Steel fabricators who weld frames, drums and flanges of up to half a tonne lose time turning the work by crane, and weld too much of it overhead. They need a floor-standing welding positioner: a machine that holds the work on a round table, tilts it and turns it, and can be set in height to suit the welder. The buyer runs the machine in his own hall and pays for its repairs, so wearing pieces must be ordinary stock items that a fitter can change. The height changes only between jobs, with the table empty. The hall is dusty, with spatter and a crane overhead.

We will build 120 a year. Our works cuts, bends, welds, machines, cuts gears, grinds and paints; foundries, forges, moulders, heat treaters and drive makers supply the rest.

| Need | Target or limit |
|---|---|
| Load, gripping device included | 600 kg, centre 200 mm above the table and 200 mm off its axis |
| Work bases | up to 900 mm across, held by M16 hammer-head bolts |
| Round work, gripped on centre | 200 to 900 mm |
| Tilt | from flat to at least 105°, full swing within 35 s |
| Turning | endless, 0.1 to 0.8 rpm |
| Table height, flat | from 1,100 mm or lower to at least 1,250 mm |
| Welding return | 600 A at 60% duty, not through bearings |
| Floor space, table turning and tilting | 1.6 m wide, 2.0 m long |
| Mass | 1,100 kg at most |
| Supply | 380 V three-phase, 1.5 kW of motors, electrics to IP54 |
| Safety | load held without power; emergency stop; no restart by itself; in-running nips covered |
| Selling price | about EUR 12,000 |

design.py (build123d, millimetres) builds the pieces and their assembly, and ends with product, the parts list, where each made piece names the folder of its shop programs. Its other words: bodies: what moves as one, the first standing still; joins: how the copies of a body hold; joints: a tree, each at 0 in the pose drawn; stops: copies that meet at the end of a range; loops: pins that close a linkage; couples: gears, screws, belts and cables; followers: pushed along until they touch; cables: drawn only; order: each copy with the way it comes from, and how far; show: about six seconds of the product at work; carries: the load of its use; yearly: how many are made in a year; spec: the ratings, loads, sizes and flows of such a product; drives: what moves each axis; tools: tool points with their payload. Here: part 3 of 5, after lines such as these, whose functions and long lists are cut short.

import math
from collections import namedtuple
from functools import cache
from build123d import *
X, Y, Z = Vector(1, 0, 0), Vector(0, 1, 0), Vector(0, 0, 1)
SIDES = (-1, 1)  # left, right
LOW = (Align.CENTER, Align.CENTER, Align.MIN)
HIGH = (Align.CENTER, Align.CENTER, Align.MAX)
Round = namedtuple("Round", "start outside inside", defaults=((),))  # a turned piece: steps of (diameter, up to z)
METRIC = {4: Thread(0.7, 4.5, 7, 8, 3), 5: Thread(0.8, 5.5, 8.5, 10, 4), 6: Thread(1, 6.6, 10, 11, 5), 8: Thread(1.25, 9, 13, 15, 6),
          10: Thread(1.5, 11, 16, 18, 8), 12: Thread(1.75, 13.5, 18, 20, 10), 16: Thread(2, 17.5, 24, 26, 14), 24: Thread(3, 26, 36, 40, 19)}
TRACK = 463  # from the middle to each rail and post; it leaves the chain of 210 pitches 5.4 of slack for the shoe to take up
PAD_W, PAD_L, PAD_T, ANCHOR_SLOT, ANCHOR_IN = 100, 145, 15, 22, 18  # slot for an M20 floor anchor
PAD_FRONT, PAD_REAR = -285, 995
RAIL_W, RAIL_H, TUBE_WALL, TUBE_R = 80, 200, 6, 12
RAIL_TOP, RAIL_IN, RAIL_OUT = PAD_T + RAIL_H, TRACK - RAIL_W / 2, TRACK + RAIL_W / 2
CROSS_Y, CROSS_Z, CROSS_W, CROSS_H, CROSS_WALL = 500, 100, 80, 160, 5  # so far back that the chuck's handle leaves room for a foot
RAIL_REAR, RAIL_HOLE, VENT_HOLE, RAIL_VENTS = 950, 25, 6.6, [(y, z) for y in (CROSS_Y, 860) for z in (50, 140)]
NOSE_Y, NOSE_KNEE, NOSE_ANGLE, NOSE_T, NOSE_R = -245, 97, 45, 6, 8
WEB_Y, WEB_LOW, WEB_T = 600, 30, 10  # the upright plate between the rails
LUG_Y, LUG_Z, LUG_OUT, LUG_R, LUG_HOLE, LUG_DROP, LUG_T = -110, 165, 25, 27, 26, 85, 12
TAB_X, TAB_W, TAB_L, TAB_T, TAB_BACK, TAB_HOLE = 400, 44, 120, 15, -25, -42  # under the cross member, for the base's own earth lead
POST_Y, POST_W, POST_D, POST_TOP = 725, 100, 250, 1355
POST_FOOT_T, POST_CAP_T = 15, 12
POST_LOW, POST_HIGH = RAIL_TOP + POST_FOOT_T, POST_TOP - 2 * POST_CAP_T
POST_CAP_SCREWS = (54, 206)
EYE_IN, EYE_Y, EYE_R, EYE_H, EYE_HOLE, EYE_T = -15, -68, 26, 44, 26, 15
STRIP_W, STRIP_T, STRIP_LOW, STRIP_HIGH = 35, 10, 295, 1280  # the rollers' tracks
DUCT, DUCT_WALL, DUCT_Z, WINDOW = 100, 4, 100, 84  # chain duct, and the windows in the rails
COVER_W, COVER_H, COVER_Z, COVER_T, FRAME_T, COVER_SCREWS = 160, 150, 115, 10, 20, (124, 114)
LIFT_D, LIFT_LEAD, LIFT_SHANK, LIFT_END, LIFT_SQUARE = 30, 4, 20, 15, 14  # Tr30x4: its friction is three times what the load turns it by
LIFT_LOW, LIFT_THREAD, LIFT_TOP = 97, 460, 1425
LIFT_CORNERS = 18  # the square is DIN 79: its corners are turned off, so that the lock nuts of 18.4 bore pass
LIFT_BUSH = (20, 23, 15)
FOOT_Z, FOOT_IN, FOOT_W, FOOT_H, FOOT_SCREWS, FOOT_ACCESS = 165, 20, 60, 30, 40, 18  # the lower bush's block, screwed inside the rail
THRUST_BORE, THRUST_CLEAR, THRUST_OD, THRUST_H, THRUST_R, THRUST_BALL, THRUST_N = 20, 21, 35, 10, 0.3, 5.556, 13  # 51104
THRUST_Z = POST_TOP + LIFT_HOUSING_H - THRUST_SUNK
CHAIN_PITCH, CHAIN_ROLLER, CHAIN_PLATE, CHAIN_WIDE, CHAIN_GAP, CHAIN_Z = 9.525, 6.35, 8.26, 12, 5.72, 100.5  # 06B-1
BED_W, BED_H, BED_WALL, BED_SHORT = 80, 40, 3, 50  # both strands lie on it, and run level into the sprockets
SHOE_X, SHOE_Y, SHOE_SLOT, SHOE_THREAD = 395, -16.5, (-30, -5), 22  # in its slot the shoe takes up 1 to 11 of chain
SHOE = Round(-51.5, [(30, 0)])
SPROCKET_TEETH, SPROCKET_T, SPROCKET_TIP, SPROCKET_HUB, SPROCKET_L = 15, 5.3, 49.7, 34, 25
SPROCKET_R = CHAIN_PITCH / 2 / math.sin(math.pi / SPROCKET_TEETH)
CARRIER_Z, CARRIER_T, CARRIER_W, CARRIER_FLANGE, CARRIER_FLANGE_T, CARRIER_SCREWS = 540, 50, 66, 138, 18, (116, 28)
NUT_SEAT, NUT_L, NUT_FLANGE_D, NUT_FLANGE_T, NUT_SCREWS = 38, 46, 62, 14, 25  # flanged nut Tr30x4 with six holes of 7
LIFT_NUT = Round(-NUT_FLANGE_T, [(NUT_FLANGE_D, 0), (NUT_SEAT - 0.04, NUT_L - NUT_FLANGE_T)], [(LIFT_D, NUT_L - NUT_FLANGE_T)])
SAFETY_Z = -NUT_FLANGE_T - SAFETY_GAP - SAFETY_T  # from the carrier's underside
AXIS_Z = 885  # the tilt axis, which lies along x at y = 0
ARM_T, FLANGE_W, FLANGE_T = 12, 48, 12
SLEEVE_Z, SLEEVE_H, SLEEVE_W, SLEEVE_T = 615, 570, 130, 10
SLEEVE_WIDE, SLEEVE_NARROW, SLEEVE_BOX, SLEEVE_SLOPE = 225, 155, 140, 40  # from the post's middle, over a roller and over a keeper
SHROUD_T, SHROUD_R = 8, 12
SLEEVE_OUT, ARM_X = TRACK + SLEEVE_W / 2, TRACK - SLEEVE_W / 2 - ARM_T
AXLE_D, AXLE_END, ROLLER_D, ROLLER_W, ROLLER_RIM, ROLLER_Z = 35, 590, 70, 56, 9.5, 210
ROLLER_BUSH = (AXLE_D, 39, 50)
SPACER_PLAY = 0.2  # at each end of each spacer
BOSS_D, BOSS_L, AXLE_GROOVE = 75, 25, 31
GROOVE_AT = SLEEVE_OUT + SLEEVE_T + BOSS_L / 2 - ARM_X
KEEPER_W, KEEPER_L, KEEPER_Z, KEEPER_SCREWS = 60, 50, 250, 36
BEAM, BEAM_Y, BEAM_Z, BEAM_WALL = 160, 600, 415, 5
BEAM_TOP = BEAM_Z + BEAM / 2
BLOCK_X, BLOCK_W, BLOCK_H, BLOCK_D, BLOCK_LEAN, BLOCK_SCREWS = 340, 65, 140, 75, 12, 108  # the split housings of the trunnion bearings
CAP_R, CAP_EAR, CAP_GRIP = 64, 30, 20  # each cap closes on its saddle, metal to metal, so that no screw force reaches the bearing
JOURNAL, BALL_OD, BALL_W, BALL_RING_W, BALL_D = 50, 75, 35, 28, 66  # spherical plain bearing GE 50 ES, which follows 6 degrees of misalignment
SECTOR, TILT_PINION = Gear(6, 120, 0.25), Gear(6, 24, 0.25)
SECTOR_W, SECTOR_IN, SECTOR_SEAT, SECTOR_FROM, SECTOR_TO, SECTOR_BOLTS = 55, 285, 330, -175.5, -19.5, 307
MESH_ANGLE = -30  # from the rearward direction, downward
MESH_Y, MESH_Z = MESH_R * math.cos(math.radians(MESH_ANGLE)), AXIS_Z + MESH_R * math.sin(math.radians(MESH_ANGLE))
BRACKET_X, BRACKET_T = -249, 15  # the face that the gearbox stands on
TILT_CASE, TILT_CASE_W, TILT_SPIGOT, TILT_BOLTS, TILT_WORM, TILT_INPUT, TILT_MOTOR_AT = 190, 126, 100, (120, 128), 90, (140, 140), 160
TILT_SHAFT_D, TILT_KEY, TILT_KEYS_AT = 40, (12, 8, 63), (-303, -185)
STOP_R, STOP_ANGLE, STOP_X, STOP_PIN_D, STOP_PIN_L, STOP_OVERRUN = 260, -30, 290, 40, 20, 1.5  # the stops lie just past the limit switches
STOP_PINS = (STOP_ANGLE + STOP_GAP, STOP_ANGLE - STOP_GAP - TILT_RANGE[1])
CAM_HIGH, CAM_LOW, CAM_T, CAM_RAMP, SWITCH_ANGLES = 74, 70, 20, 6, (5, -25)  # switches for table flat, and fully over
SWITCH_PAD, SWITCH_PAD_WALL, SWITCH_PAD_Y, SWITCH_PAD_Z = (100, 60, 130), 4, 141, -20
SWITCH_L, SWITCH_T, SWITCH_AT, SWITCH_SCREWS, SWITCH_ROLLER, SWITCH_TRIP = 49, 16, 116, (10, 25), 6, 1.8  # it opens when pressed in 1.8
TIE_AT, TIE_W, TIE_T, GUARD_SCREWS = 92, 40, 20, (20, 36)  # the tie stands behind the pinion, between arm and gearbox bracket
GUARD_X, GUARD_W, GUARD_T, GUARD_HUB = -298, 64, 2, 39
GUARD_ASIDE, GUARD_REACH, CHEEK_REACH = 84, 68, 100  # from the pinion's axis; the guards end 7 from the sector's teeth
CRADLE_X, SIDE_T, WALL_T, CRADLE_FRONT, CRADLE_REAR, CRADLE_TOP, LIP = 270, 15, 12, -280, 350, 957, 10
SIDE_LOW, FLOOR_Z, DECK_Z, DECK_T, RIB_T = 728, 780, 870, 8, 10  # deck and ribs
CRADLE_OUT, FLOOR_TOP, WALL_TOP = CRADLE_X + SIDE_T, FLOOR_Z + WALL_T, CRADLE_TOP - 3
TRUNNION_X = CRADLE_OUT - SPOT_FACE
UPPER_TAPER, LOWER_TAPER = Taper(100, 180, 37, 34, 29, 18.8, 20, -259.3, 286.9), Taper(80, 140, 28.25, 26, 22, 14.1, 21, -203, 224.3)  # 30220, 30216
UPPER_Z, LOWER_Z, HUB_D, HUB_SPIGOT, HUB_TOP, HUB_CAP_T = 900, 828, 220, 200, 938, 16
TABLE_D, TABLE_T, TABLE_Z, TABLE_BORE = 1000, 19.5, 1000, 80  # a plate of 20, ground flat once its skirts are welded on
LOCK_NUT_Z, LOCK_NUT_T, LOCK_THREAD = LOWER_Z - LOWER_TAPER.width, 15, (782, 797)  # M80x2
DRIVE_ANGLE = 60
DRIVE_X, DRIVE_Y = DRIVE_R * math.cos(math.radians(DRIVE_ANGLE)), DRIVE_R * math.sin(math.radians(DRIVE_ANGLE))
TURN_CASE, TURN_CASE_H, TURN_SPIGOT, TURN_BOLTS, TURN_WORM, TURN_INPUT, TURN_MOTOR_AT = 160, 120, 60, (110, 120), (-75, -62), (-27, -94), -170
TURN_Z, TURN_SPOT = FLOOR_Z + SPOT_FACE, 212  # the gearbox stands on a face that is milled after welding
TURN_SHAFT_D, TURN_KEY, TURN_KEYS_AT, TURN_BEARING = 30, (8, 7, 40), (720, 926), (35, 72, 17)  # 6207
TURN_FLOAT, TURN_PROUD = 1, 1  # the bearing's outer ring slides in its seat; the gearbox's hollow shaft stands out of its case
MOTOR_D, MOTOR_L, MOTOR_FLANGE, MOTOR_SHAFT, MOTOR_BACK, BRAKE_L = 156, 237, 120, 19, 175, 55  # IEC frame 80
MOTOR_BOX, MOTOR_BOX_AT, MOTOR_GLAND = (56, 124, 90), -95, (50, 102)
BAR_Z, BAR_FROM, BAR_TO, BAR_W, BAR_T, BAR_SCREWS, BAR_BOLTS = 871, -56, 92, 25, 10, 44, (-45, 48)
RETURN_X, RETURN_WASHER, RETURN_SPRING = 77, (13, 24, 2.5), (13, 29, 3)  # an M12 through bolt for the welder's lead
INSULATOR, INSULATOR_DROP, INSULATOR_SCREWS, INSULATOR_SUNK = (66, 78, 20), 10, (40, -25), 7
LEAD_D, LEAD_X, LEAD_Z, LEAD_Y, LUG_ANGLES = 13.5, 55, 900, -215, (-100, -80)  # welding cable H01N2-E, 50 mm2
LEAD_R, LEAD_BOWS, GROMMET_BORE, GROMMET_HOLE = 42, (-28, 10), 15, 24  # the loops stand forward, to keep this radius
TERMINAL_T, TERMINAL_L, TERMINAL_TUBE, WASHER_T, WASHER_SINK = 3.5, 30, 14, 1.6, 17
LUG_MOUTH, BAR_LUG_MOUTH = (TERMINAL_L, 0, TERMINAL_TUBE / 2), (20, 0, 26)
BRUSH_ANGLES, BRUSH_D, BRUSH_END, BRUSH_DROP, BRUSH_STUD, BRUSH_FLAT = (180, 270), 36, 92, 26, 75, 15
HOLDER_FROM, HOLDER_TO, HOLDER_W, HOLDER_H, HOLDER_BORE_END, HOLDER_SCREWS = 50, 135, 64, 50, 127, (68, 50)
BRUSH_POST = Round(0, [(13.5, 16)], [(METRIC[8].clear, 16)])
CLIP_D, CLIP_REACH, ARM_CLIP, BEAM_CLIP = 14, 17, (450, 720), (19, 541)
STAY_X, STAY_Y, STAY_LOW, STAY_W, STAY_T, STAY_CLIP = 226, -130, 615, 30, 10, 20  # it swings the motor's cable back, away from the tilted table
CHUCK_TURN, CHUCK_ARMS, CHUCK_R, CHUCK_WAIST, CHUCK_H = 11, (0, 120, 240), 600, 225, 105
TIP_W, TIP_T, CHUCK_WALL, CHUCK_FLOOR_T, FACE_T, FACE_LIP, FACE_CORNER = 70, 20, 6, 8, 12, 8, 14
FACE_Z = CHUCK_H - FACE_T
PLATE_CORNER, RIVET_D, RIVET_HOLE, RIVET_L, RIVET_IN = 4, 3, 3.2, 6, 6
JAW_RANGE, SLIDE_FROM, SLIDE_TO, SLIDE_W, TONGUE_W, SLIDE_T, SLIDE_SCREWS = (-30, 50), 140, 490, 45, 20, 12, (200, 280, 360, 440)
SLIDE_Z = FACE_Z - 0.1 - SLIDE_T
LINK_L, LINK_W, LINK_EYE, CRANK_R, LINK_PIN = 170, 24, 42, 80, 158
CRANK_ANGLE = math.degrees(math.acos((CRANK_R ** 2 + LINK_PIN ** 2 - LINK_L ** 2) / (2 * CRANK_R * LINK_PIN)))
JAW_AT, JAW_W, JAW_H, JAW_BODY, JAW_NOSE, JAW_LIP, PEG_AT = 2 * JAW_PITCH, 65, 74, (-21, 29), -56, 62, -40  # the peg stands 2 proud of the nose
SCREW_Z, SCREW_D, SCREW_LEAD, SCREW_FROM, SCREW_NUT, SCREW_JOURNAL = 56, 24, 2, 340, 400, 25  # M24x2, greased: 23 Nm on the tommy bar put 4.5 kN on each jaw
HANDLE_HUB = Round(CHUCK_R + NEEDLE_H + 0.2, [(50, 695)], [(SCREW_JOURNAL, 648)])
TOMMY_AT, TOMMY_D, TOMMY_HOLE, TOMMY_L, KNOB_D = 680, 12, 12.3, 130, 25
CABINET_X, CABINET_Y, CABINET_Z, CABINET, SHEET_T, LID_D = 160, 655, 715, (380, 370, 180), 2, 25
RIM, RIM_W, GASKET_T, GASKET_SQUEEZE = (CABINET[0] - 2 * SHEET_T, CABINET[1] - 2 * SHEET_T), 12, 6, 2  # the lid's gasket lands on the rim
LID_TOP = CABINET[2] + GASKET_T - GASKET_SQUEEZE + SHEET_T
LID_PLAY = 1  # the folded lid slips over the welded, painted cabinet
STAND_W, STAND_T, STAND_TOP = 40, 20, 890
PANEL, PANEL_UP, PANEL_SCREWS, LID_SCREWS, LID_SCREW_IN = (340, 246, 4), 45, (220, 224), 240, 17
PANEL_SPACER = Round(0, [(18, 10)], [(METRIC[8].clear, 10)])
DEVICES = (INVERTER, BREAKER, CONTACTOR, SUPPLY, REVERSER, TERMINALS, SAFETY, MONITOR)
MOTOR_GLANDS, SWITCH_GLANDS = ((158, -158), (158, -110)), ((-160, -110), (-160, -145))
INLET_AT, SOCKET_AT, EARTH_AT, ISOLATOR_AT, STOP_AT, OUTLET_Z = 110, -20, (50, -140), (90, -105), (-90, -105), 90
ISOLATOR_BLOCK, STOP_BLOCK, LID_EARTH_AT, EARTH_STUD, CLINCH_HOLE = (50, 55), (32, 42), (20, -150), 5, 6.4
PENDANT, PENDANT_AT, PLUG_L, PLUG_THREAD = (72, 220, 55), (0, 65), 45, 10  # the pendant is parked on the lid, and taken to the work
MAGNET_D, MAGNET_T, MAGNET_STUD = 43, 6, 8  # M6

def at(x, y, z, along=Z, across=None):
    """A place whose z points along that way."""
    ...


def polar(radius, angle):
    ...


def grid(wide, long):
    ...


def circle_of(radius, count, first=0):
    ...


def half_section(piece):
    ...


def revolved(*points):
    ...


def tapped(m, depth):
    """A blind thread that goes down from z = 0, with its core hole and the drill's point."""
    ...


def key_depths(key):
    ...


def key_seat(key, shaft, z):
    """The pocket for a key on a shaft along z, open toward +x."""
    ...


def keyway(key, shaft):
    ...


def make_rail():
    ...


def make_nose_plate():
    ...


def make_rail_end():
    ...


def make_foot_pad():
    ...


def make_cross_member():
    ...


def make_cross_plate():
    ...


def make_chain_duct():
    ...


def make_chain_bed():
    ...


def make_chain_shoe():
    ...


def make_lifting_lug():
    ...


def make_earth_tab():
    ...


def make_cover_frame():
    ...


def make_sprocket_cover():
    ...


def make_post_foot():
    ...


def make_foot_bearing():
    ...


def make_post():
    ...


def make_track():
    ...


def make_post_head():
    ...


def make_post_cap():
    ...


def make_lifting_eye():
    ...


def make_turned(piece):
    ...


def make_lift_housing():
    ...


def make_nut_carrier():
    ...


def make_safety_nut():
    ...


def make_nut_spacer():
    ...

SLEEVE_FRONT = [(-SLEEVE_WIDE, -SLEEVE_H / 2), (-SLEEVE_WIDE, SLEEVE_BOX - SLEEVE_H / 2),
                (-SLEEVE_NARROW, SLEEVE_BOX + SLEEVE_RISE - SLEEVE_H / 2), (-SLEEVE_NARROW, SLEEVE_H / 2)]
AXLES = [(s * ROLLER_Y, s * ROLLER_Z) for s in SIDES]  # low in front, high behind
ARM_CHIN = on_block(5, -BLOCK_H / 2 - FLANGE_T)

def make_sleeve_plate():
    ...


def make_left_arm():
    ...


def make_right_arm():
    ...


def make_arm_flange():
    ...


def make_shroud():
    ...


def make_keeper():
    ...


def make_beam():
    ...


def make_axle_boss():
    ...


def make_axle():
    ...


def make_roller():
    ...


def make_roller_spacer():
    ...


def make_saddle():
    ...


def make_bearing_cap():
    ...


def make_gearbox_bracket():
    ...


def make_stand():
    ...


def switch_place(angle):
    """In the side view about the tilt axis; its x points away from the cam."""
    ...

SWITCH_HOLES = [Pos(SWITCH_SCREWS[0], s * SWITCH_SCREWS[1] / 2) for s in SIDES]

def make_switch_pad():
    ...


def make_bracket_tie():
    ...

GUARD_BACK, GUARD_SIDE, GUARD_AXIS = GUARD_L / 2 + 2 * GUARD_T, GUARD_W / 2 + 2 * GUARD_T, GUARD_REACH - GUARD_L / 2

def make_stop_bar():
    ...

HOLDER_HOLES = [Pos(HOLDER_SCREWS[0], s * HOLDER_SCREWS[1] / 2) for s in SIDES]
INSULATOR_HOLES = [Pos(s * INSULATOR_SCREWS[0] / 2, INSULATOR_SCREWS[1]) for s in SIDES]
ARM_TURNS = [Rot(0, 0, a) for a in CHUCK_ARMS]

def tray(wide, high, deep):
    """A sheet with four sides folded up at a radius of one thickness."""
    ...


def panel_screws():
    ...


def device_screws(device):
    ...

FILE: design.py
def make_cabinet():
    high = CABINET[1]
    with BuildPart() as box:  # its corners are welded shut, and it has no vents: 55 W leave by its walls at 20 K over the room
        add(tray(*CABINET))
        for places, d in ((panel_screws(), METRIC[8].clear), (MOTOR_GLANDS, 25.4), (SWITCH_GLANDS, 12.4), ([EARTH_AT], EARTH_STUD)):
            with Locations(places):
                Hole(d / 2, SHEET_T)
        for x, d in ((INLET_AT, 32.4), (SOCKET_AT, 20.4)):
            with Locations(at(x, -high / 2, OUTLET_Z, Y)):
                Hole(d / 2, SHEET_T)
        with Locations([at(s * LID_SCREWS / 2, 0, LID_TOP - LID_SCREW_IN, Y) for s in SIDES]):
            Hole(CLINCH_HOLE / 2)
    return box.part


LID = (CABINET[0] + 2 * SHEET_T + LID_PLAY, CABINET[1] + 2 * SHEET_T + LID_PLAY, LID_D)


def make_lid():
    with BuildPart() as lid:  # it is fitted upside down
        add(tray(*LID))
        with Locations([(x, -y) for x, y in (ISOLATOR_AT, STOP_AT)]):
            Hole(22.4 / 2, SHEET_T)
        with Locations((LID_EARTH_AT[0], -LID_EARTH_AT[1])):
            Hole(EARTH_STUD / 2, SHEET_T)
        with Locations([at(s * LID_SCREWS / 2, 0, LID_SCREW_IN, Y) for s in SIDES]):
            Hole(METRIC[5].clear / 2)
    return lid.part


def rim_outline():
    with BuildSketch() as outline:
        Rectangle(*RIM)
        RectangleRounded(RIM[0] - 2 * RIM_W, RIM[1] - 2 * RIM_W, 3, mode=Mode.SUBTRACT)
    return outline.sketch


def make_cabinet_rim():
    with BuildPart() as rim:
        extrude(rim_outline(), SHEET_T)
    return rim.part


def make_panel():
    with BuildPart() as panel:
        with BuildSketch():
            with Locations((0, PANEL_UP)):
                RectangleRounded(*PANEL[:2], 5)
        extrude(amount=PANEL[2])
        with Locations(panel_screws()):
            Hole(METRIC[8].clear / 2)
        with Locations([p for device in DEVICES for p in device_screws(device)]):
            Hole(4 / 2)  # M4
    return panel.part


def make_panel_spacer():
    return make_turned(PANEL_SPACER)


# Bought parts

def hexagon(flats, high):
    with BuildPart() as prism:
        with BuildSketch():
            RegularPolygon(flats / 2, 6, major_radius=False)
        extrude(amount=high)
    return prism.part


@cache
def make_cap_screw(m, length):
    head = METRIC[m].head / 2
    with BuildPart() as screw:
        add(revolved((0, -length), (m / 2 - 0.6, -length), (m / 2, 0.6 - length), (m / 2, 0), (head, 0), (head, 0.9 * m), (head - 0.09 * m, m), (0, m)))
        with Locations((0, 0, 0.45 * m)):
            add(hexagon(METRIC[m].key, m), mode=Mode.SUBTRACT)
    return screw.part


@cache
def make_flat_screw(m, length):
    with BuildPart() as screw:
        add(revolved((0, -length), (m / 2 - 0.6, -length), (m / 2, 0.6 - length), (m / 2, -0.62 * m), (1.12 * m, 0), (0, 0)))
        with Locations((0, 0, -0.44 * m)):
            add(hexagon(0.62 * m, m), mode=Mode.SUBTRACT)
    return screw.part


@cache
def make_hex_bolt(m, length):
    with BuildPart() as bolt:
        add(hexagon(*{8: (13, 5.3), 12: (18, 7.5)}[m]))
        Cylinder(m / 2, length, align=HIGH)
    return bolt.part


def make_set_screw():
    with BuildPart() as screw:
        Cylinder(5 / 2, 8, align=HIGH)
        with Locations((0, 0, -2.6)):
            add(hexagon(2.5, 3), mode=Mode.SUBTRACT)
    return screw.part


def make_nut(thread, flats, high):
    with BuildPart() as nut:
        add(hexagon(flats, high))
        Hole(thread / 2)
    return nut.part


def make_nylon_nut():
    with BuildPart() as nut:  # M12
        add(hexagon(18, 10.8))
        add(revolved((0, 10.8), (8.45, 10.8), (8.45, 13), (7.2, 14.4), (0, 14.4)))
        Hole(12 / 2)
    return nut.part


def make_ring(bore, outside, long):
    with BuildPart() as ring:
        Cylinder(outside / 2, long, align=LOW)
        Hole(bore / 2)
    return ring.part


def make_wrapped_bush(size):
    return make_turned(Round(0, [(size[1], size[2])], [(size[0] + 0.05, size[2])]))


def make_dowel(d, long):
    return revolved((0, 0), (0.4 * d, 0), (d / 2, d / 10), (d / 2, long - d / 10), (0.4 * d, long), (0, long))


def make_key(key):
    with BuildPart() as bar:
        with BuildSketch(Plane.YZ):
            SlotOverall(key[2], key[0], rotation=90)
        extrude(amount=key[1])
    return bar.part


def make_seal(size):
    r, h, w = size[0] / 2, (size[1] - size[0]) / 2, size[2]
    shell = [(r + a * h, b * w) for a, b in ((0.93, 0), (1, 0.1), (1, 0.9), (0.93, 1), (0.74, 1), (0.72, 0.28))]
    return revolved(*shell, *[(r + a * w, b * w) for a, b in ((0.3, 0.28), (0.36, 0.88), (0.23, 0.95), (0, 0.72), (0.2, 0.28), (0.22, 0))])


def make_taper_cup(size):
    radius = lambda z: 0.1 + (z - size.apex) * math.tan(math.radians(16))
    return revolved((radius(0), 0), (size.outside / 2 - 2, 0), (size.outside / 2, 2), (size.outside / 2, size.cup), (radius(size.cup), size.cup))


def make_taper_cone(size):
    lean, half, long = 14.15, math.radians(1.85), 0.68 * size.cone
    front, low, high = (size.width - f * size.cone for f in (1, 0.87, 0.19))
    race = lambda z: 0.3 + (z - size.apex) * math.tan(math.radians(lean) - half)
    rib, back = race(low) + 0.12 * size.roller, race(high) + 0.35 * size.roller
    with BuildPart() as cone:
        add(revolved((size.bore / 2, front), (rib, front), (rib, low), (race(low), low), (race(high), high),
                     (back, high), (back, size.width), (size.bore / 2 + 2, size.width), (size.bore / 2, size.width - 2)))
        with Locations([Rot(0, 0, 360 * k / size.count) * Pos(0, 0, size.apex) * Rot(0, lean, 0) * Pos(0, 0, size.reach) for k in range(size.count)]):
            Cone((size.reach - long / 2) * math.tan(half), (size.reach + long / 2) * math.tan(half), long)
    return cone.part


def make_ball_ring(size, inner):
    """A ring of a sealed deep-groove ball bearing; the inner one carries the balls."""
    bore, outside, wide = size
    middle, ball = (bore + outside) / 4, 0.15 * (outside - bore)
    with BuildPart() as ring:
        small, large = (bore, 2 * middle - 1.2 * ball) if inner else (2 * middle + 1.2 * ball, outside)
        revolve(half_section(Round(0, [(large, wide)], [(small, wide)])), Axis.Z)
        with Locations((0, 0, wide / 2)):
            if inner:
                with PolarLocations(middle, 9):
                    Sphere(ball)
            else:
                Torus(middle, ball + 0.03, mode=Mode.SUBTRACT)
    return ring.part


def make_trunnion_bearing_inner():
    with BuildPart() as ring:
        Sphere(BALL_D / 2)
        Cylinder(BALL_D, BALL_W, mode=Mode.INTERSECT)
        Hole(JOURNAL / 2)
    return ring.part


def make_trunnion_bearing_outer():
    with BuildPart() as ring:
        revolve(half_section(Round(-BALL_RING_W / 2, [(BALL_OD, BALL_RING_W / 2)])), Axis.Z)
        Sphere(BALL_D / 2 + 0.04, mode=Mode.SUBTRACT)
    return ring.part


def thrust_washer(bore, outside):
    with BuildPart() as washer:
        Cylinder(outside / 2, (THRUST_H - 0.55 * THRUST_BALL) / 2, align=LOW)
        Cylinder(bore / 2, THRUST_H, mode=Mode.SUBTRACT)
        fillet(washer.edges().filter_by(GeomType.CIRCLE).group_by(Axis.Z)[0], THRUST_R)
        with Locations((0, 0, THRUST_H / 2 + 0.02 * THRUST_BALL - 0.02)):
            Torus((THRUST_BORE + THRUST_OD) / 4, 0.52 * THRUST_BALL, mode=Mode.SUBTRACT)  # the groove that the balls run in
    return washer.part


def make_thrust_housing_washer():
    return thrust_washer(THRUST_CLEAR, THRUST_OD)


def make_thrust_balls():
    with BuildPart() as balls:
        Cylinder((THRUST_BORE + THRUST_OD) / 4 + 0.58 * THRUST_BALL, 0.35 * THRUST_BALL)  # the cage
        Cylinder((THRUST_BORE + THRUST_OD) / 4 - 0.58 * THRUST_BALL, THRUST_H, mode=Mode.SUBTRACT)
        with PolarLocations((THRUST_BORE + THRUST_OD) / 4, THRUST_N):
            Sphere(THRUST_BALL / 2)
    return Pos(0, 0, THRUST_H / 2) * balls.part


def make_thrust_shaft_washer():
    return Location((0, 0, THRUST_H), (180, 0, 0)) * thrust_washer(THRUST_BORE, THRUST_OD - 0.2)


def make_circlip(size):
    inner, aside = size.groove / 2, (size.gap + size.wide) / 2
    with BuildPart() as ring:
        with BuildSketch():
            with Locations((0, 0.2 * size.back)):
                Circle(inner + 0.8 * size.back)
            with Locations([(s * aside, -0.6 * inner) for s in SIDES]):
                Rectangle(size.wide, inner + size.lug, align=(Align.CENTER, Align.MAX))
            Circle(inner + size.lug, mode=Mode.INTERSECT)
            Circle(inner, mode=Mode.SUBTRACT)
            Rectangle(size.gap, inner + 2 * size.lug, align=(Align.CENTER, Align.MAX), mode=Mode.SUBTRACT)
            with Locations([(s * aside, -math.sqrt((inner + size.lug - size.hole) ** 2 - aside ** 2)) for s in SIDES]):
                Circle(size.hole / 2, mode=Mode.SUBTRACT)
        extrude(amount=size.thick)
    return ring.part


def make_lock_nut():
    with BuildPart() as nut:
        add(make_ring(LOWER_TAPER.bore, 105, LOCK_NUT_T))
        with PolarLocations(105 / 2, 4):
            Box(7, 8, LOCK_NUT_T, align=LOW, mode=Mode.SUBTRACT)
    return nut.part


LIFT_KEY, LIFT_KEY_Z = (5, 5, 20), CHAIN_Z + 10
LIFT_KEY_TOP = LIFT_END / 2 - key_depths(LIFT_KEY)[0] + LIFT_KEY[1]
LIFT_SHOULDER, LIFT_SQUARE_Z = POST_TOP - POST_CAP_T - 0.5, THRUST_Z + THRUST_H + 22
LIFT_SCREW = Round(LIFT_LOW, [(LIFT_END, CHAIN_Z + SPROCKET_L - SPROCKET_T / 2), (LIFT_SHANK, LIFT_THREAD), (LIFT_D, LIFT_SHOULDER), (LIFT_SHANK, LIFT_SQUARE_Z)])


def make_lift_screw():
    with BuildPart() as square:
        Box(LIFT_SQUARE, LIFT_SQUARE, LIFT_TOP - LIFT_SQUARE_Z, align=LOW)
        Cylinder(LIFT_CORNERS / 2, LIFT_TOP - LIFT_SQUARE_Z, align=LOW, mode=Mode.INTERSECT)
    with BuildPart() as screw:
        revolve(half_section(LIFT_SCREW), Axis.Z)
        with Locations((0, 0, LIFT_SQUARE_Z)):
            add(square.part)
        add(key_seat(LIFT_KEY, LIFT_END, LIFT_KEY_Z), mode=Mode.SUBTRACT)
    return screw.part


def make_lift_nut():
    with BuildPart() as nut:
        revolve(half_section(LIFT_NUT), Axis.Z)
        with PolarLocations(NUT_SCREWS, 6):
            Hole(7 / 2)
    return nut.part


def make_sprocket():
    with BuildPart() as sprocket:
        with BuildSketch():
            Circle(SPROCKET_TIP / 2)
            with PolarLocations(SPROCKET_R + 1.2, SPROCKET_TEETH):
                SlotCenterToCenter(2.4, CHAIN_ROLLER + 0.6, mode=Mode.SUBTRACT)
        extrude(amount=SPROCKET_T / 2, both=True)
        Cylinder(SPROCKET_HUB / 2, SPROCKET_L - SPROCKET_T / 2, align=LOW)
        Hole(LIFT_END / 2)
        extrude(keyway(LIFT_KEY, LIFT_END), SPROCKET_L, both=True, mode=Mode.SUBTRACT)
        with Locations(at(SPROCKET_HUB / 2, 0, SPROCKET_L / 2, X)):
            Hole(5 / 2, SPROCKET_HUB / 2)  # M5
    return sprocket.part


def chain_run(radius):
    """What lies inside the chain, at this radius from the sprockets' axes; the shoe draws its front strand in."""
    shoe, reach = Vector(SHOE_X, SHOE_Y), SPROCKET_R + (CHAIN_PLATE + SHOE.outside[0][0]) / 2
    wheels = [Vector(s * TRACK, 0) for s in SIDES]
    normals = [(shoe - wheel).normalized().rotate(Axis.Z, s * math.degrees(math.acos(reach / (shoe - wheel).length))) for s, wheel in zip(SIDES, wheels)]
    leaves, meets = [wheel + n * radius for wheel, n in zip(wheels, normals)], [shoe - n * (reach - radius) for n in normals]
    with BuildSketch() as run:
        with BuildLine():
            Line((TRACK, radius), (-TRACK, radius))
            for s, leave, meet in zip(SIDES, leaves, meets):
                ThreePointArc((s * TRACK, radius), (s * (TRACK + radius), 0), leave)
                Line(leave, meet)
            ThreePointArc(meets[0], shoe - (normals[0] + normals[1]).normalized() * (reach - radius), meets[1])
        make_face()
    return run.sketch


def make_chain():
    with BuildPart() as chain:
        extrude(chain_run(SPROCKET_R + CHAIN_PLATE / 2) - chain_run(SPROCKET_R - CHAIN_PLATE / 2), CHAIN_WIDE / 2, both=True)
        extrude(chain_run(SPROCKET_TIP / 2 + 0.05), CHAIN_GAP / 2, both=True, mode=Mode.SUBTRACT)
    return chain.part


def make_motor(gland):
    """Flange on z = 0, body toward -z, terminal box toward +y with its gland pointing that way."""
    front = -40
    with BuildPart() as motor:
        with BuildSketch(Plane.XY.offset(front)):
            Circle(0.44 * MOTOR_D)
            with PolarLocations(0.46 * MOTOR_D, 28):
                Rectangle(0.07 * MOTOR_D, 3)
        extrude(amount=-MOTOR_BACK - front)
        add(revolved((0, front - 14), (0.48 * MOTOR_D, front - 14), (0.48 * MOTOR_D, front), (50, front + 16),
                     (50, -12), (MOTOR_FLANGE / 2, -12), (MOTOR_FLANGE / 2, 0), (0, 0)))
        with BuildSketch(Plane.XZ):
            with Locations((0, MOTOR_BOX_AT)):
                RectangleRounded(MOTOR_BOX[0], MOTOR_BOX[2], 6)
        extrude(amount=-MOTOR_BOX[1])
        with Locations(at(0, MOTOR_GLAND[1], MOTOR_BOX_AT, gland)):
            add(hexagon(27, MOTOR_BOX[0] / 2 + 7))
            Cylinder(12.5, MOTOR_GLAND[0], align=LOW)
        Hole(MOTOR_SHAFT / 2 + 0.03)
        with Locations((0, 0, front - 5)):
            Cylinder(38, 115, align=HIGH, mode=Mode.SUBTRACT)  # the stator's bore
    return motor.part


def make_cowl(longer):
    back = -MOTOR_L - longer
    with BuildPart() as cowl:
        with Locations((0, 0, back)):
            Cylinder(MOTOR_D / 2, -back - MOTOR_BACK, align=LOW)
        fillet(cowl.edges().group_by(Axis.Z)[0], 14)
        offset(amount=-2, openings=cowl.faces().sort_by(Axis.Z)[-1])
        with BuildSketch(Plane.XY.offset(back).rotated((0, 0, 45))):
            with Locations([p for p in GridLocations(10, 10, 12, 12).local_locations if p.position.length < 57]):
                Rectangle(7, 7)
        extrude(amount=3, mode=Mode.SUBTRACT)
        with Locations([Rot(0, 0, a) * at(MOTOR_D / 2 - 1, 0, -MOTOR_BACK - 10, X) for a in (45, 135, 225, 315)]):
            add(revolved((0, 0), (4.5, 0), (4.5, 3), (3, 4.5), (0, 4.5)))  # the heads of its screws
    return cowl.part


def make_rotor(longer, reach, gear_d, gear_l):
    """Cage rotor with its fan, and the first pinion or worm at the end of its shaft."""
    fan = -MOTOR_L - longer + 22
    with BuildPart() as rotor:
        revolve(half_section(Round(fan, [(MOTOR_SHAFT, -159.5), (75, -45.5), (MOTOR_SHAFT, reach - gear_l), (gear_d, reach)])), Axis.Z)
        with Locations((0, 0, fan)):
            Cylinder(18, 26, align=LOW)
            with PolarLocations(38, 7):
                Box(46, 3, 26, align=LOW)
        if longer:
            with Locations((0, 0, -MOTOR_BACK - 0.2)):
                Cylinder(39, 7, align=HIGH)  # brake disc
    return rotor.part


def make_brake():
    with BuildPart() as brake:
        with Locations((0, 0, -MOTOR_BACK)):
            Cylinder(103 / 2, 43, align=HIGH)
            Cylinder(41, 7.4, align=HIGH, mode=Mode.SUBTRACT)
            Hole(16)
    return brake.part


def make_output(shaft, key, start, end, wheel_d, wheel_z):
    """A gearbox's hollow output shaft with its bronze worm wheel."""
    with BuildPart() as output:
        revolve(half_section(Round(start, [(1.5 * shaft, wheel_z - 15), (wheel_d, wheel_z + 15), (1.5 * shaft, end)], [(shaft, end)])), Axis.Z)
        extrude(keyway(key, shaft), end - start, both=True, mode=Mode.SUBTRACT)
    return output.part


TURN_WORM_PLACE, TURN_MOTOR_PLACE = at(TURN_WORM[0], 0, TURN_WORM[1], Y), at(TURN_INPUT[0], TURN_MOTOR_AT, TURN_INPUT[1], Y)
TURN_WORM_SHAFT = Round(-115, [(96.6, -91), (20, -35), (33, 35), (20, 78)])
TILT_WORM_PLACE, TILT_MOTOR_PLACE = at(TILT_WORM, 0, TILT_CASE_W / 2, Y), at(*TILT_INPUT, TILT_MOTOR_AT, -Z)
TILT_WORM_SHAFT = Round(-90, [(28, -40), (37.4, 40), (28, 128), (72, 152), (28, 170)])


def room(piece, gap=0.06):
    """The space in a gearbox for a shaft with its wheels."""
    return revolved((0, piece.start - gap), *[(r + gap, z + gap * (1 if falls else -1)) for r, z, falls in corners_of(piece)], (0, piece.outside[-1][1] + gap))


def corners_of(piece):
    steps, low = [(0, None), *piece.outside, (0, None)], piece.start
    for (before, _), (d, high), (after, _) in zip(steps, steps[1:], steps[2:]):
        yield d / 2, low, d < before
        yield d / 2, high, after < d
        low = high


def make_turn_gearbox():
    with BuildPart() as case:
        with BuildSketch():
            RectangleRounded(TURN_CASE, TURN_CASE, 22)
        extrude(amount=-TURN_CASE_H)
        Cylinder(TURN_SPIGOT / 2 - 0.03, 4, align=LOW)
        with Locations(TURN_WORM_PLACE):
            add(make_turned(Round(-125, [(112, -80), (68, 88)])))
        with Locations(TURN_MOTOR_PLACE):
            add(make_turned(Round(0, [(MOTOR_FLANGE, 10), (84, 45), (60, 92)])))
            add(room(Round(0, [(MOTOR_SHAFT, 50), (22, 82)])), mode=Mode.SUBTRACT)
        with Locations(TURN_WORM_PLACE):
            add(room(TURN_WORM_SHAFT, 0.1), mode=Mode.SUBTRACT)
        add(room(Round(-TURN_CASE_H, [(1.5 * TURN_SHAFT_D, TURN_WORM[1] - 15), (120, TURN_WORM[1] + 15), (1.5 * TURN_SHAFT_D, 5)])), mode=Mode.SUBTRACT)
        with Locations(grid(*TURN_BOLTS)):
            Hole(METRIC[10].clear / 2)
    return case.part


def make_tilt_gearbox():
    middle = TILT_CASE_W / 2
    with BuildPart() as case:
        with BuildSketch() as outline:
            Rectangle(TILT_CASE, TILT_CASE)
            chamfer(outline.vertices().group_by(Axis.Y)[-1].sort_by(Axis.X)[0], 35)
        extrude(amount=TILT_CASE_W)
        add(make_turned(Round(-5, [(TILT_SPIGOT - 0.06, 1), (130, TILT_CASE_W + 3)])))
        with Locations(TILT_WORM_PLACE):
            add(make_turned(Round(-100, [(80, 100), (116, 180)])))
        with Locations(TILT_MOTOR_PLACE):
            add(make_turned(Round(0, [(MOTOR_FLANGE, 10), (84, 35), (56, 155)])))
            add(room(Round(0, [(MOTOR_SHAFT, 70), (31, 124)])), mode=Mode.SUBTRACT)
        with Locations(TILT_WORM_PLACE):
            add(room(TILT_WORM_SHAFT, 0.1), mode=Mode.SUBTRACT)
        add(room(Round(-6, [(1.5 * TILT_SHAFT_D, middle - 15), (146, middle + 15), (1.5 * TILT_SHAFT_D, TILT_CASE_W + 5)])), mode=Mode.SUBTRACT)
        with Locations(grid(*TILT_BOLTS)):
            Hole(METRIC[12].clear / 2)
        with Locations([at(-TILT_CASE / 2, y, middle + s * 50, X) for y in (-62, 40) for s in SIDES]):
            Hole(6, 12)  # the case's spare foot holes
    return case.part


def make_limit_switch():
    with BuildPart() as switch:
        Box(SWITCH_L, 40, SWITCH_T, align=(Align.MIN, Align.CENTER, Align.MAX))
        with Locations(at(0, 0, -SWITCH_T / 2, X)):
            Cylinder(7, 24, align=HIGH)
            Hole(4.03, 25)
        with Locations(SWITCH_HOLES):
            Hole(METRIC[5].clear / 2)
    return switch.part


def make_switch_plunger():
    with BuildPart() as plunger:  # its roller touches at the origin
        with Locations((SWITCH_ROLLER, 0)):
            Cylinder(SWITCH_ROLLER, 5)
        with Locations(at(SWITCH_ROLLER, 0, 0, X)):
            Cylinder(4, SWITCH_AT - CAM_HIGH + 14, align=LOW)
    return plunger.part


def make_grease_nipple():
    with BuildPart() as nipple:
        add(revolved((0, -5.5), (3, -5.5), (3, 3), (2.4, 4.4), (2.4, 5.8), (3.2, 6.8), (3.2, 7.9), (1.6, 10.5), (0, 10.5)))
        add(hexagon(7, 3))
    return nipple.part


def make_rivet():
    return revolved((0, -RIVET_L), (RIVET_D / 2, -RIVET_L), (RIVET_D / 2, 0), (2.6, 0), (2.2, 1), (1.2, 1.7), (0, 1.9))


def make_knob():
    with BuildPart() as knob:
        with Locations((0, 0, 10)):
            Sphere(KNOB_D / 2)
        split(bisect_by=Plane.XY)
        Hole(6 / 2, 12)
    return knob.part


def make_cable_lug():
    with BuildPart() as lug:
        with BuildSketch():
            SlotCenterPoint((4, 0), (0, 0), 17)
        extrude(amount=TERMINAL_T)
        with Locations(at(12, 0, TERMINAL_TUBE / 2, X)):
            Cylinder(TERMINAL_TUBE / 2, TERMINAL_L - 12, align=LOW)
        Hole(8.4 / 2)
    return lug.part


def make_bar_lug():
    with BuildPart() as lug:  # its tube stands square to its palm
        with BuildSketch():
            with Locations((BAR_LUG_MOUTH[0] / 2, 0)):
                SlotCenterToCenter(BAR_LUG_MOUTH[0], 17)
        extrude(amount=TERMINAL_T)
        with Locations((BAR_LUG_MOUTH[0], 0)):
            Cylinder(TERMINAL_TUBE / 2, BAR_LUG_MOUTH[2], align=LOW)
        Hole(8.4 / 2)
    return lug.part


def make_grommet():
    bore, hole = GROMMET_BORE / 2, GROMMET_HOLE / 2
    return revolved((bore, -WALL_T - 2), (hole + 1.5, -WALL_T - 2), (hole + 1.5, -WALL_T), (hole, -WALL_T), (hole, 0), (hole + 2, 0), (hole + 2, 2), (bore, 2))


CLIP_UP = CLIP_D / 2 + 2


def make_p_clip():
    with BuildPart() as clip:  # its screw is at the origin, the cable runs along x
        with Locations((0, -CLIP_REACH)):
            Box(15, CLIP_REACH + 7.5, 2, align=(Align.CENTER, Align.MIN, Align.MIN))
        with Locations(at(0, -CLIP_REACH, CLIP_UP, X)):
            Cylinder(CLIP_UP, 15)
            Hole(CLIP_D / 2)
        Hole(METRIC[6].clear / 2)
    return clip.part


def make_clinch_nut():
    return revolved((2.5, -0.9), (CLINCH_HOLE / 2, -0.9), (CLINCH_HOLE / 2, 0), (4.35, 0), (4.35, 2), (2.5, 2))


def make_gland(thread, bore):
    with BuildPart() as gland:
        add(hexagon(1.2 * thread, 0.6 * thread))
        add(revolved((0, -9), (thread / 2, -9), (thread / 2, 0), (0.56 * thread, 0), (0.56 * thread, 0.8 * thread), (0.42 * thread, thread), (0, thread)))
        Hole(bore / 2)
    return gland.part


def make_connector(thread, long):
    with BuildPart() as connector:
        revolve(half_section(Round(-12, [(thread, 0), (thread + 10, 4), (thread + 2, long)])), Axis.Z)
        with Locations((0, 0, long)):
            Hole(thread / 2 - 2, long - 6)
        with Locations((0, 0, 6)):
            with PolarLocations(thread / 4, 5):
                Cylinder(thread / 20, long / 2, align=LOW)
    return connector.part


def make_stop_button():
    return revolved((0, -14), (11, -14), (11, 0), (15, 0), (15, 12), (9, 12), (9, 20), (20, 20), (20, 27), (12, 32), (0, 33))


def make_pendant():
    wide, long, deep = PENDANT
    with BuildPart() as pendant:
        with BuildSketch():
            RectangleRounded(wide, long, 10)
        extrude(amount=deep)
        with Locations((0, 78, deep)):
            add(make_stop_button())
        with GridLocations(34, 36, 2, 3):  # reset and stop, turn left and right, tilt up and down
            with Locations((0, -5, deep)):
                Cylinder(13, 8, align=LOW)
        with Locations((0, -82, deep)):
            Cylinder(11, 16, align=LOW)  # speed
        with Locations(at(0, -long / 2, deep / 2, -Y)):
            Cylinder(9, 22, align=LOW)
        with Locations(at(0, 0, 0, -Z)):
            add(tapped(6, MAGNET_STUD + 2), mode=Mode.SUBTRACT)
    return pendant.part


def make_pendant_magnet():
    return make_turned(Round(-MAGNET_T, [(MAGNET_D, 0), (6, MAGNET_STUD)]))


def make_pendant_plug():
    with BuildPart() as plug:  # its ring screws onto the socket
        revolve(half_section(Round(0, [(28, 18), (20, PLUG_L)])), Axis.Z)
        Hole(22 / 2, PLUG_THREAD)
    return plug.part

def make_lid_gasket():
    with BuildPart() as gasket:
        extrude(rim_outline(), -GASKET_T)
    return gasket.part


def make_isolator_handle():
    with BuildPart() as handle:
        Cylinder(11, 14, align=HIGH)
        with BuildSketch():
            RectangleRounded(64, 64, 6)
        extrude(amount=8)
        Cylinder(27, 20, align=LOW)
        Box(12, 56, 36, align=LOW)
    return handle.part


def make_switch_block(wide, deep):
    """The contacts behind a button or handle; their collar screws onto its 22 mm neck."""
    with BuildPart() as block:
        Box(wide, wide, deep, align=HIGH)
        Hole(11, 14)
    return block.part


LEDGE, LEDGE_H = 40, 14  # the terminal rows at the top and bottom of each device


def make_device(device):
    with BuildPart() as case:
        with Locations((device.x, device.y)):
            Box(device.w, device.h + 24, 3, align=LOW)
            Box(device.w, device.h, LEDGE, align=LOW)
            Box(device.w, device.h - 2 * LEDGE_H, device.deep + 2, align=LOW)
        with Locations(device_screws(device)):
            Hole(METRIC[4].clear / 2)
    return case.part


# Where the pieces stand

FLIP = Rot(180, 0, 0)
POSTS = [Pos(s * TRACK, POST_Y) for s in SIDES]
OUTWARD = [Rot(0, 0, 180), Rot(0, 0, 0)]  # +x turned outward, left and right
LIFTS = [post * turn for post, turn in zip(POSTS, OUTWARD)]
ENDS = [Rot(0, 0, 0), Rot(180, 0, 0)]  # a sleeve's front, and its rear
SLEEVES = [Pos(s * TRACK, POST_Y, SLEEVE_Z) * end for s in SIDES for end in ENDS]
SHROUDS = [p * at(0, -SLEEVE_WIDE, -SLEEVE_H / 2, Y, Z) for p in SLEEVES]
KEEPERS = [p * Pos(SLEEVE_H / 2 + KEEPER_Z, 0, SLEEVE_WIDE - SLEEVE_NARROW) for p in SHROUDS]
AXLE_LINES = [at(0, POST_Y + y, SLEEVE_Z + z, s * X, s * Y) for s in SIDES for y, z in AXLES]  # z outward, y up
COVERS = [at(s * RAIL_OUT, POST_Y, COVER_Z, s * X, s * Y) for s in SIDES]
DUCT_TOP = Pos(SHOE_X, POST_Y + SHOE_Y, DUCT_Z + DUCT / 2)
CARRIERS = [p * Pos(0, 0, CARRIER_Z) for p in LIFTS]
SAFETY_SEATS = [p * q * Pos(0, 0, SAFETY_Z) for p in CARRIERS for q in circle_of(NUT_SCREWS, 6)]
AXIS_ENDS = [at(0, 0, AXIS_Z, s * X, s * Y) for s in SIDES]
BLOCKS = [at(s * BLOCK_X, 0, AXIS_Z, X) * Rot(0, 0, -BLOCK_LEAN) * end for s, end in zip(SIDES, ENDS[::-1])]  # z outward
CAP_WAY = (0, *polar(1, 180 - BLOCK_LEAN))
TRUNNIONS = [p * Pos(0, 0, TRUNNION_X) for p in AXIS_ENDS]
STOPS = [AXIS_ENDS[1] * Pos(*polar(STOP_R, a), CRADLE_OUT) for a in STOP_PINS]
FLANGE_LINE = Pos(*ARM_CHIN) * Rot(0, 0, math.degrees(math.atan2(SLEEVE_FRONT[0][1] - ARM_CHIN[1], SLEEVE_FRONT[0][0] - ARM_CHIN[0])))
SWITCH_FACE = at(ARM_X - SWITCH_PAD[1], 0, AXIS_Z, X)
SWITCHES = [SWITCH_FACE * switch_place(a) for a in SWITCH_ANGLES]
SECTOR_PLACE = at(-CRADLE_X - SECTOR_W, 0, AXIS_Z, X)
TILT_LINE = at(0, MESH_Y, MESH_Z, X) * Rot(0, 0, 180 / TILT_PINION.teeth)
TILT_BOX = at(BRACKET_X, MESH_Y, MESH_Z, X)
GUARD_LINE = at(GUARD_X, MESH_Y, MESH_Z, X) * Rot(0, 0, MESH_ANGLE)  # its x points away from the sector
TIE = GUARD_LINE * at(TIE_AT + TIE_T, 0, 0, X)
GUARDS = [GUARD_LINE * at(-GUARD_AXIS, s * GUARD_ASIDE, 0, -s * Y) for s in SIDES]  # lower, upper
HOODS = [at(0, 0, CRADLE_TOP + GUARD_T, -Z, s * Y) for s in SIDES]  # front, rear
TILT_MOTOR = TILT_BOX * TILT_MOTOR_PLACE
TURN_LINE = Pos(DRIVE_X, DRIVE_Y) * Rot(0, 0, DRIVE_ANGLE)
TURN_BOX = Pos(DRIVE_X, DRIVE_Y, TURN_Z)
TURN_MOTOR = TURN_BOX * TURN_MOTOR_PLACE
SHAFT_ENDS = [TILT_LINE * Pos(0, 0, BRACKET_X + TILT_CASE_W + 4), TURN_LINE * Pos(0, 0, TURN_Z - TURN_CASE_H - TURN_PROUD) * FLIP]
HOLDERS = [Rot(0, 0, a) * Pos(0, 0, FLOOR_Z - HUB_CAP_T) for a in BRUSH_ANGLES]
HOLDER_SEATS = [p * q * Pos(0, 0, -HOLDER_H) * FLIP for p in HOLDERS for q in HOLDER_HOLES]
STUDS = [p * at(BRUSH_STUD, 0, -BRUSH_DROP - BRUSH_FLAT, -Z) for p in HOLDERS]
BRUSH_LUGS = [p * Pos(0, 0, BRUSH_POST.outside[0][1]) * Rot(0, 0, a) for p, a in zip(STUDS, (-90, -10))]
FRONT = at(0, CRADLE_FRONT, BAR_Z, -Y)
INSULATOR_SEATS = [FRONT * p * Pos(0, 0, INSULATOR[2] - INSULATOR_SUNK) for p in INSULATOR_HOLES]
BAR_FACE = FRONT * Pos(0, 0, INSULATOR[2] + BAR_T)
BAR_LUGS = [BAR_FACE * Pos(x, 0) * Rot(0, 0, a) for x, a in zip(BAR_BOLTS, LUG_ANGLES)]
RETURN = BAR_FACE * Pos(RETURN_X, 0)
CLIPS = [at(STAY_X, STAY_Y, STAY_LOW + STAY_CLIP, -X, Z), at(*BEAM_CLIP, BEAM_TOP, Z, -Y), at(ARM_X, ARM_CLIP[0], ARM_CLIP[1] + CLIP_REACH, -X, -Y)]
CHUCK = Pos(0, 0, TABLE_Z) * Rot(0, 0, CHUCK_TURN)
ARMS = [CHUCK * turn for turn in ARM_TURNS]
WALLS = [arm * Rot(0, 0, 60) * Pos(CHUCK_WAIST, 0) for arm in ARMS]
JAW_BARS = [arm * Pos(0, 0, CHUCK_H + 0.05) for arm in ARMS]
JAWS = [bar * Pos(JAW_AT, 0) for bar in JAW_BARS]
CRANK_PIN = Vector(polar(CRANK_R, CRANK_ANGLE))
LINKS = [arm * Pos(LINK_PIN, 0, SLIDE_Z - 0.1 - SLIDE_T) * Rot(0, 0, math.degrees(math.atan2(CRANK_PIN.Y, CRANK_PIN.X - LINK_PIN))) for arm in ARMS]
PIVOTS = [*[arm * at(LINK_PIN, 0, SLIDE_Z, -Z) for arm in ARMS], *[arm * at(CRANK_PIN.X, CRANK_PIN.Y, SLIDE_Z, -Z) for arm in ARMS]]
CENTRE, YOKE = CHUCK * at(0, 0, FACE_Z, -Z), CHUCK * Pos(0, 0, SLIDE_Z)
SCREW_LINE = CHUCK * at(0, 0, SCREW_Z, X)
NEEDLES = [SCREW_LINE * Pos(0, 0, CHUCK_R - TIP_T) * FLIP, SCREW_LINE * Pos(0, 0, CHUCK_R)]
TOMMY_LINE = CHUCK * Pos(TOMMY_AT, 0, SCREW_Z + HANDLE_HUB.outside[0][0] / 2 - TOMMY_L)
BOX = at(CABINET_X, CABINET_Y, CABINET_Z, Y, -X)
LID_FACE = BOX * Pos(0, 0, LID_TOP)
EARTHS = [BOX * Pos(*EARTH_AT), LID_FACE * Pos(*LID_EARTH_AT) * FLIP]
OUTLETS = [BOX * at(x, -CABINET[1] / 2, OUTLET_Z, -Y) for x in (INLET_AT, SOCKET_AT)]
PARKED, PLUG = LID_FACE * Pos(*PENDANT_AT, MAGNET_T), OUTLETS[1] * Pos(0, 0, 20 - PLUG_THREAD)


def side(x):
    """The place of a plate that is drawn in the side view about a sleeve's middle."""
    return at(x, POST_Y, SLEEVE_Z, X)


def up(z):
    return Pos(0, 0, z)


def each(places, piece):
    return [place * piece for place in places]


if __name__ == "__main__":
    assembly = Compound(children=[
        *each([Pos(s * TRACK, 0, PAD_T) for s in SIDES], make_rail()),  # Rail
        *each([at(s * TRACK, NOSE_Y, PAD_T, Y, Z) for s in SIDES], make_nose_plate()),  # Nose plate
        *each([at(s * TRACK, RAIL_REAR, PAD_T + RAIL_H / 2, Y) for s in SIDES], make_rail_end()),  # Rail end
        *each([Pos(s * TRACK, y) * Rot(0, 0, a) for s in SIDES for y, a in ((PAD_FRONT, 0), (PAD_REAR, 180))], make_foot_pad()),  # Foot pad
        at(0, CROSS_Y, CROSS_Z, X) * make_cross_member(),  # Cross member-1
        at(0, WEB_Y, (WEB_LOW + RAIL_TOP) / 2, Y) * make_cross_plate(),  # Cross plate-1
        at(0, POST_Y, DUCT_Z, X) * make_chain_duct(),  # Chain duct-1
        at(0, POST_Y, DUCT_Z - DUCT / 2 + DUCT_WALL + BED_H / 2, X) * make_chain_bed(),  # Chain bed-1
        *each([at(s * RAIL_OUT, LUG_Y + s * LUG_T / 2, LUG_Z, -s * Y, s * X) for s in SIDES], make_lifting_lug()),  # Lifting lug
        Pos(TAB_X, CROSS_Y + TAB_BACK, CROSS_Z - CROSS_H / 2 - TAB_T) * make_earth_tab(),  # Earth tab-1
        *each(COVERS, make_cover_frame()),  # Cover frame
        *each([p * up(FRAME_T) for p in COVERS], make_sprocket_cover()),  # Sprocket cover
        *each([p * up(FRAME_T + COVER_T) * q for p in COVERS for q in grid(*COVER_SCREWS)], make_cap_screw(8, 25)),  # Cover screw
        *each([p * up(RAIL_TOP) for p in POSTS], make_post_foot()),  # Post foot
        *each([p * up(POST_LOW) for p in LIFTS], make_post()),  # Post
        *each([p * Pos(0, s * (POST_D + STRIP_T) / 2, STRIP_LOW) for p in POSTS for s in SIDES], make_track()),  # Track
        *each([p * up(POST_HIGH) for p in POSTS], make_post_head()),  # Post head
        *each([p * up(POST_TOP - POST_CAP_T) for p in POSTS], make_post_cap()),  # Post cap
        *each([at(s * (TRACK - EYE_IN) - EYE_T / 2, POST_Y + EYE_Y, POST_TOP, X) for s in SIDES], make_lifting_eye()),  # Lifting eye
        *each([p * up(POST_TOP) * q for p in POSTS for q in grid(*POST_CAP_SCREWS)], make_cap_screw(10, 25)),  # Post cap screw
        *each([p * up(POST_TOP) for p in POSTS], make_lift_housing()),  # Lift housing
        *each([p * up(FOOT_Z) for p in LIFTS], make_foot_bearing()),  # Foot bearing
        *each([p * at(RAIL_W / 2, s * FOOT_SCREWS / 2, FOOT_Z, X) for p in LIFTS for s in SIDES], make_cap_screw(8, 20)),  # Foot screw
        *each([p * up(z) for p in POSTS for z in (FOOT_Z + FOOT_H / 2 - LIFT_BUSH[2], POST_TOP + 1)], make_wrapped_bush(LIFT_BUSH)),  # Lift bush
        *each([p * up(THRUST_Z) for p in POSTS], make_thrust_housing_washer()),  # Thrust housing washer
        *each([p * up(THRUST_Z) for p in POSTS], make_thrust_balls()),  # Thrust balls
        *each([p * up(THRUST_Z) for p in POSTS], make_thrust_shaft_washer()),  # Thrust shaft washer
        *each(LIFTS, make_lift_screw()),  # Lift screw
        *each([p * up(THRUST_Z + THRUST_H + z) for p in POSTS for z in (0, 10)], make_nut(20, 30, 10)),  # Lift lock nut
        *each([p * Pos(LIFT_END / 2 - key_depths(LIFT_KEY)[0], 0, LIFT_KEY_Z) for p in LIFTS], make_key(LIFT_KEY)),  # Sprocket key
        *each([p * up(CHAIN_Z) for p in LIFTS], make_sprocket()),  # Sprocket
        *each([p * at(LIFT_KEY_TOP + 8, 0, CHAIN_Z + SPROCKET_L / 2, X) for p in LIFTS], make_set_screw()),  # Sprocket set screw
        Pos(0, POST_Y, CHAIN_Z) * make_chain(),  # Chain-1
        DUCT_TOP * up(-DUCT_WALL) * make_chain_shoe(),  # Chain shoe-1
        DUCT_TOP * make_ring(10.5, 30, 2.5),  # Shoe washer-1
        DUCT_TOP * up(2.5) * make_cap_screw(10, 25),  # Shoe screw-1

        side(-ARM_X - ARM_T) * make_left_arm(),  # Left arm-1
        side(ARM_X) * make_right_arm(),  # Right arm-1
        *each([side(x) * FLANGE_LINE for x in (-ARM_X, ARM_X - FLANGE_W)], make_arm_flange()),  # Arm flange
        *each([side(x) for x in (-SLEEVE_OUT - SLEEVE_T, SLEEVE_OUT)], make_sleeve_plate()),  # Sleeve plate
        *each(SHROUDS, make_shroud()),  # Shroud
        at(0, BEAM_Y, BEAM_Z, X) * make_beam(),  # Beam-1
        *each([p * up(SLEEVE_OUT + SLEEVE_T) for p in AXLE_LINES], make_axle_boss()),  # Axle boss
        *each(BLOCKS, make_saddle()),  # Saddle
        TILT_BOX * make_gearbox_bracket(),  # Gearbox bracket-1
        TIE * make_bracket_tie(),  # Bracket tie-1
        *each([Pos(CABINET_X + s * PANEL_SCREWS[0] / 2, CABINET_Y - STAND_T / 2, BEAM_TOP) for s in SIDES], make_stand()),  # Stand
        SWITCH_FACE * make_switch_pad(),  # Switch pad-1
        AXIS_ENDS[1] * Rot(0, 0, STOP_ANGLE) * at(STOP_R, 0, ARM_X, -X) * make_stop_bar(),  # Stop bar-1
        *each([p * up(SHROUD_T) for p in KEEPERS], make_keeper()),  # Keeper
        *each([p * at(0, s * KEEPER_SCREWS / 2, 0, -Z) for p in KEEPERS for s in SIDES], make_cap_screw(8, 16)),  # Keeper screw
        *each([p * up(ARM_X) for p in AXLE_LINES], make_axle()),  # Axle
        *each([p * at(0, AXLE_GROOVE / 2 + 25, ARM_X + GROOVE_AT, Y) for p in AXLE_LINES], make_cap_screw(8, 25)),  # Axle screw
        *each([p * up(TRACK - ROLLER_W / 2) for p in AXLE_LINES], make_roller()),  # Roller
        *each([p * up(TRACK - ROLLER_BUSH[2] / 2) for p in AXLE_LINES], make_wrapped_bush(ROLLER_BUSH)),  # Roller bush
        *each([p * up(z) for p in AXLE_LINES for z in (ARM_X + ARM_T + SPACER_PLAY, TRACK + ROLLER_W / 2 + SPACER_PLAY)], make_roller_spacer()),  # Roller spacer
        *each(CARRIERS, make_nut_carrier()),  # Nut carrier
        *each(CARRIERS, make_lift_nut()),  # Lift nut
        *each([p * up(SAFETY_Z) for p in CARRIERS], make_safety_nut()),  # Safety nut
        *each(SAFETY_SEATS, make_nut_spacer()),  # Nut spacer
        *each([p * up(-WASHER_T) for p in SAFETY_SEATS], make_ring(6.4, 12, WASHER_T)),  # Nut washer
        *each([p * up(-WASHER_T) * FLIP for p in SAFETY_SEATS], make_cap_screw(6, 50)),  # Lift nut screw
        *each([p * at(ARM_X - TRACK - CARRIER_FLANGE_T, 0, CARRIER_T / 2, -X) * q for p in CARRIERS for q in grid(*CARRIER_SCREWS)], make_cap_screw(10, 30)),  # Carrier screw
        *each(BLOCKS, make_bearing_cap()),  # Bearing cap
        *each([p * at(-CAP_GRIP, s * BLOCK_SCREWS / 2, BLOCK_W / 2, -X) for p in BLOCKS for s in SIDES], make_cap_screw(16, 45)),  # Bearing cap screw
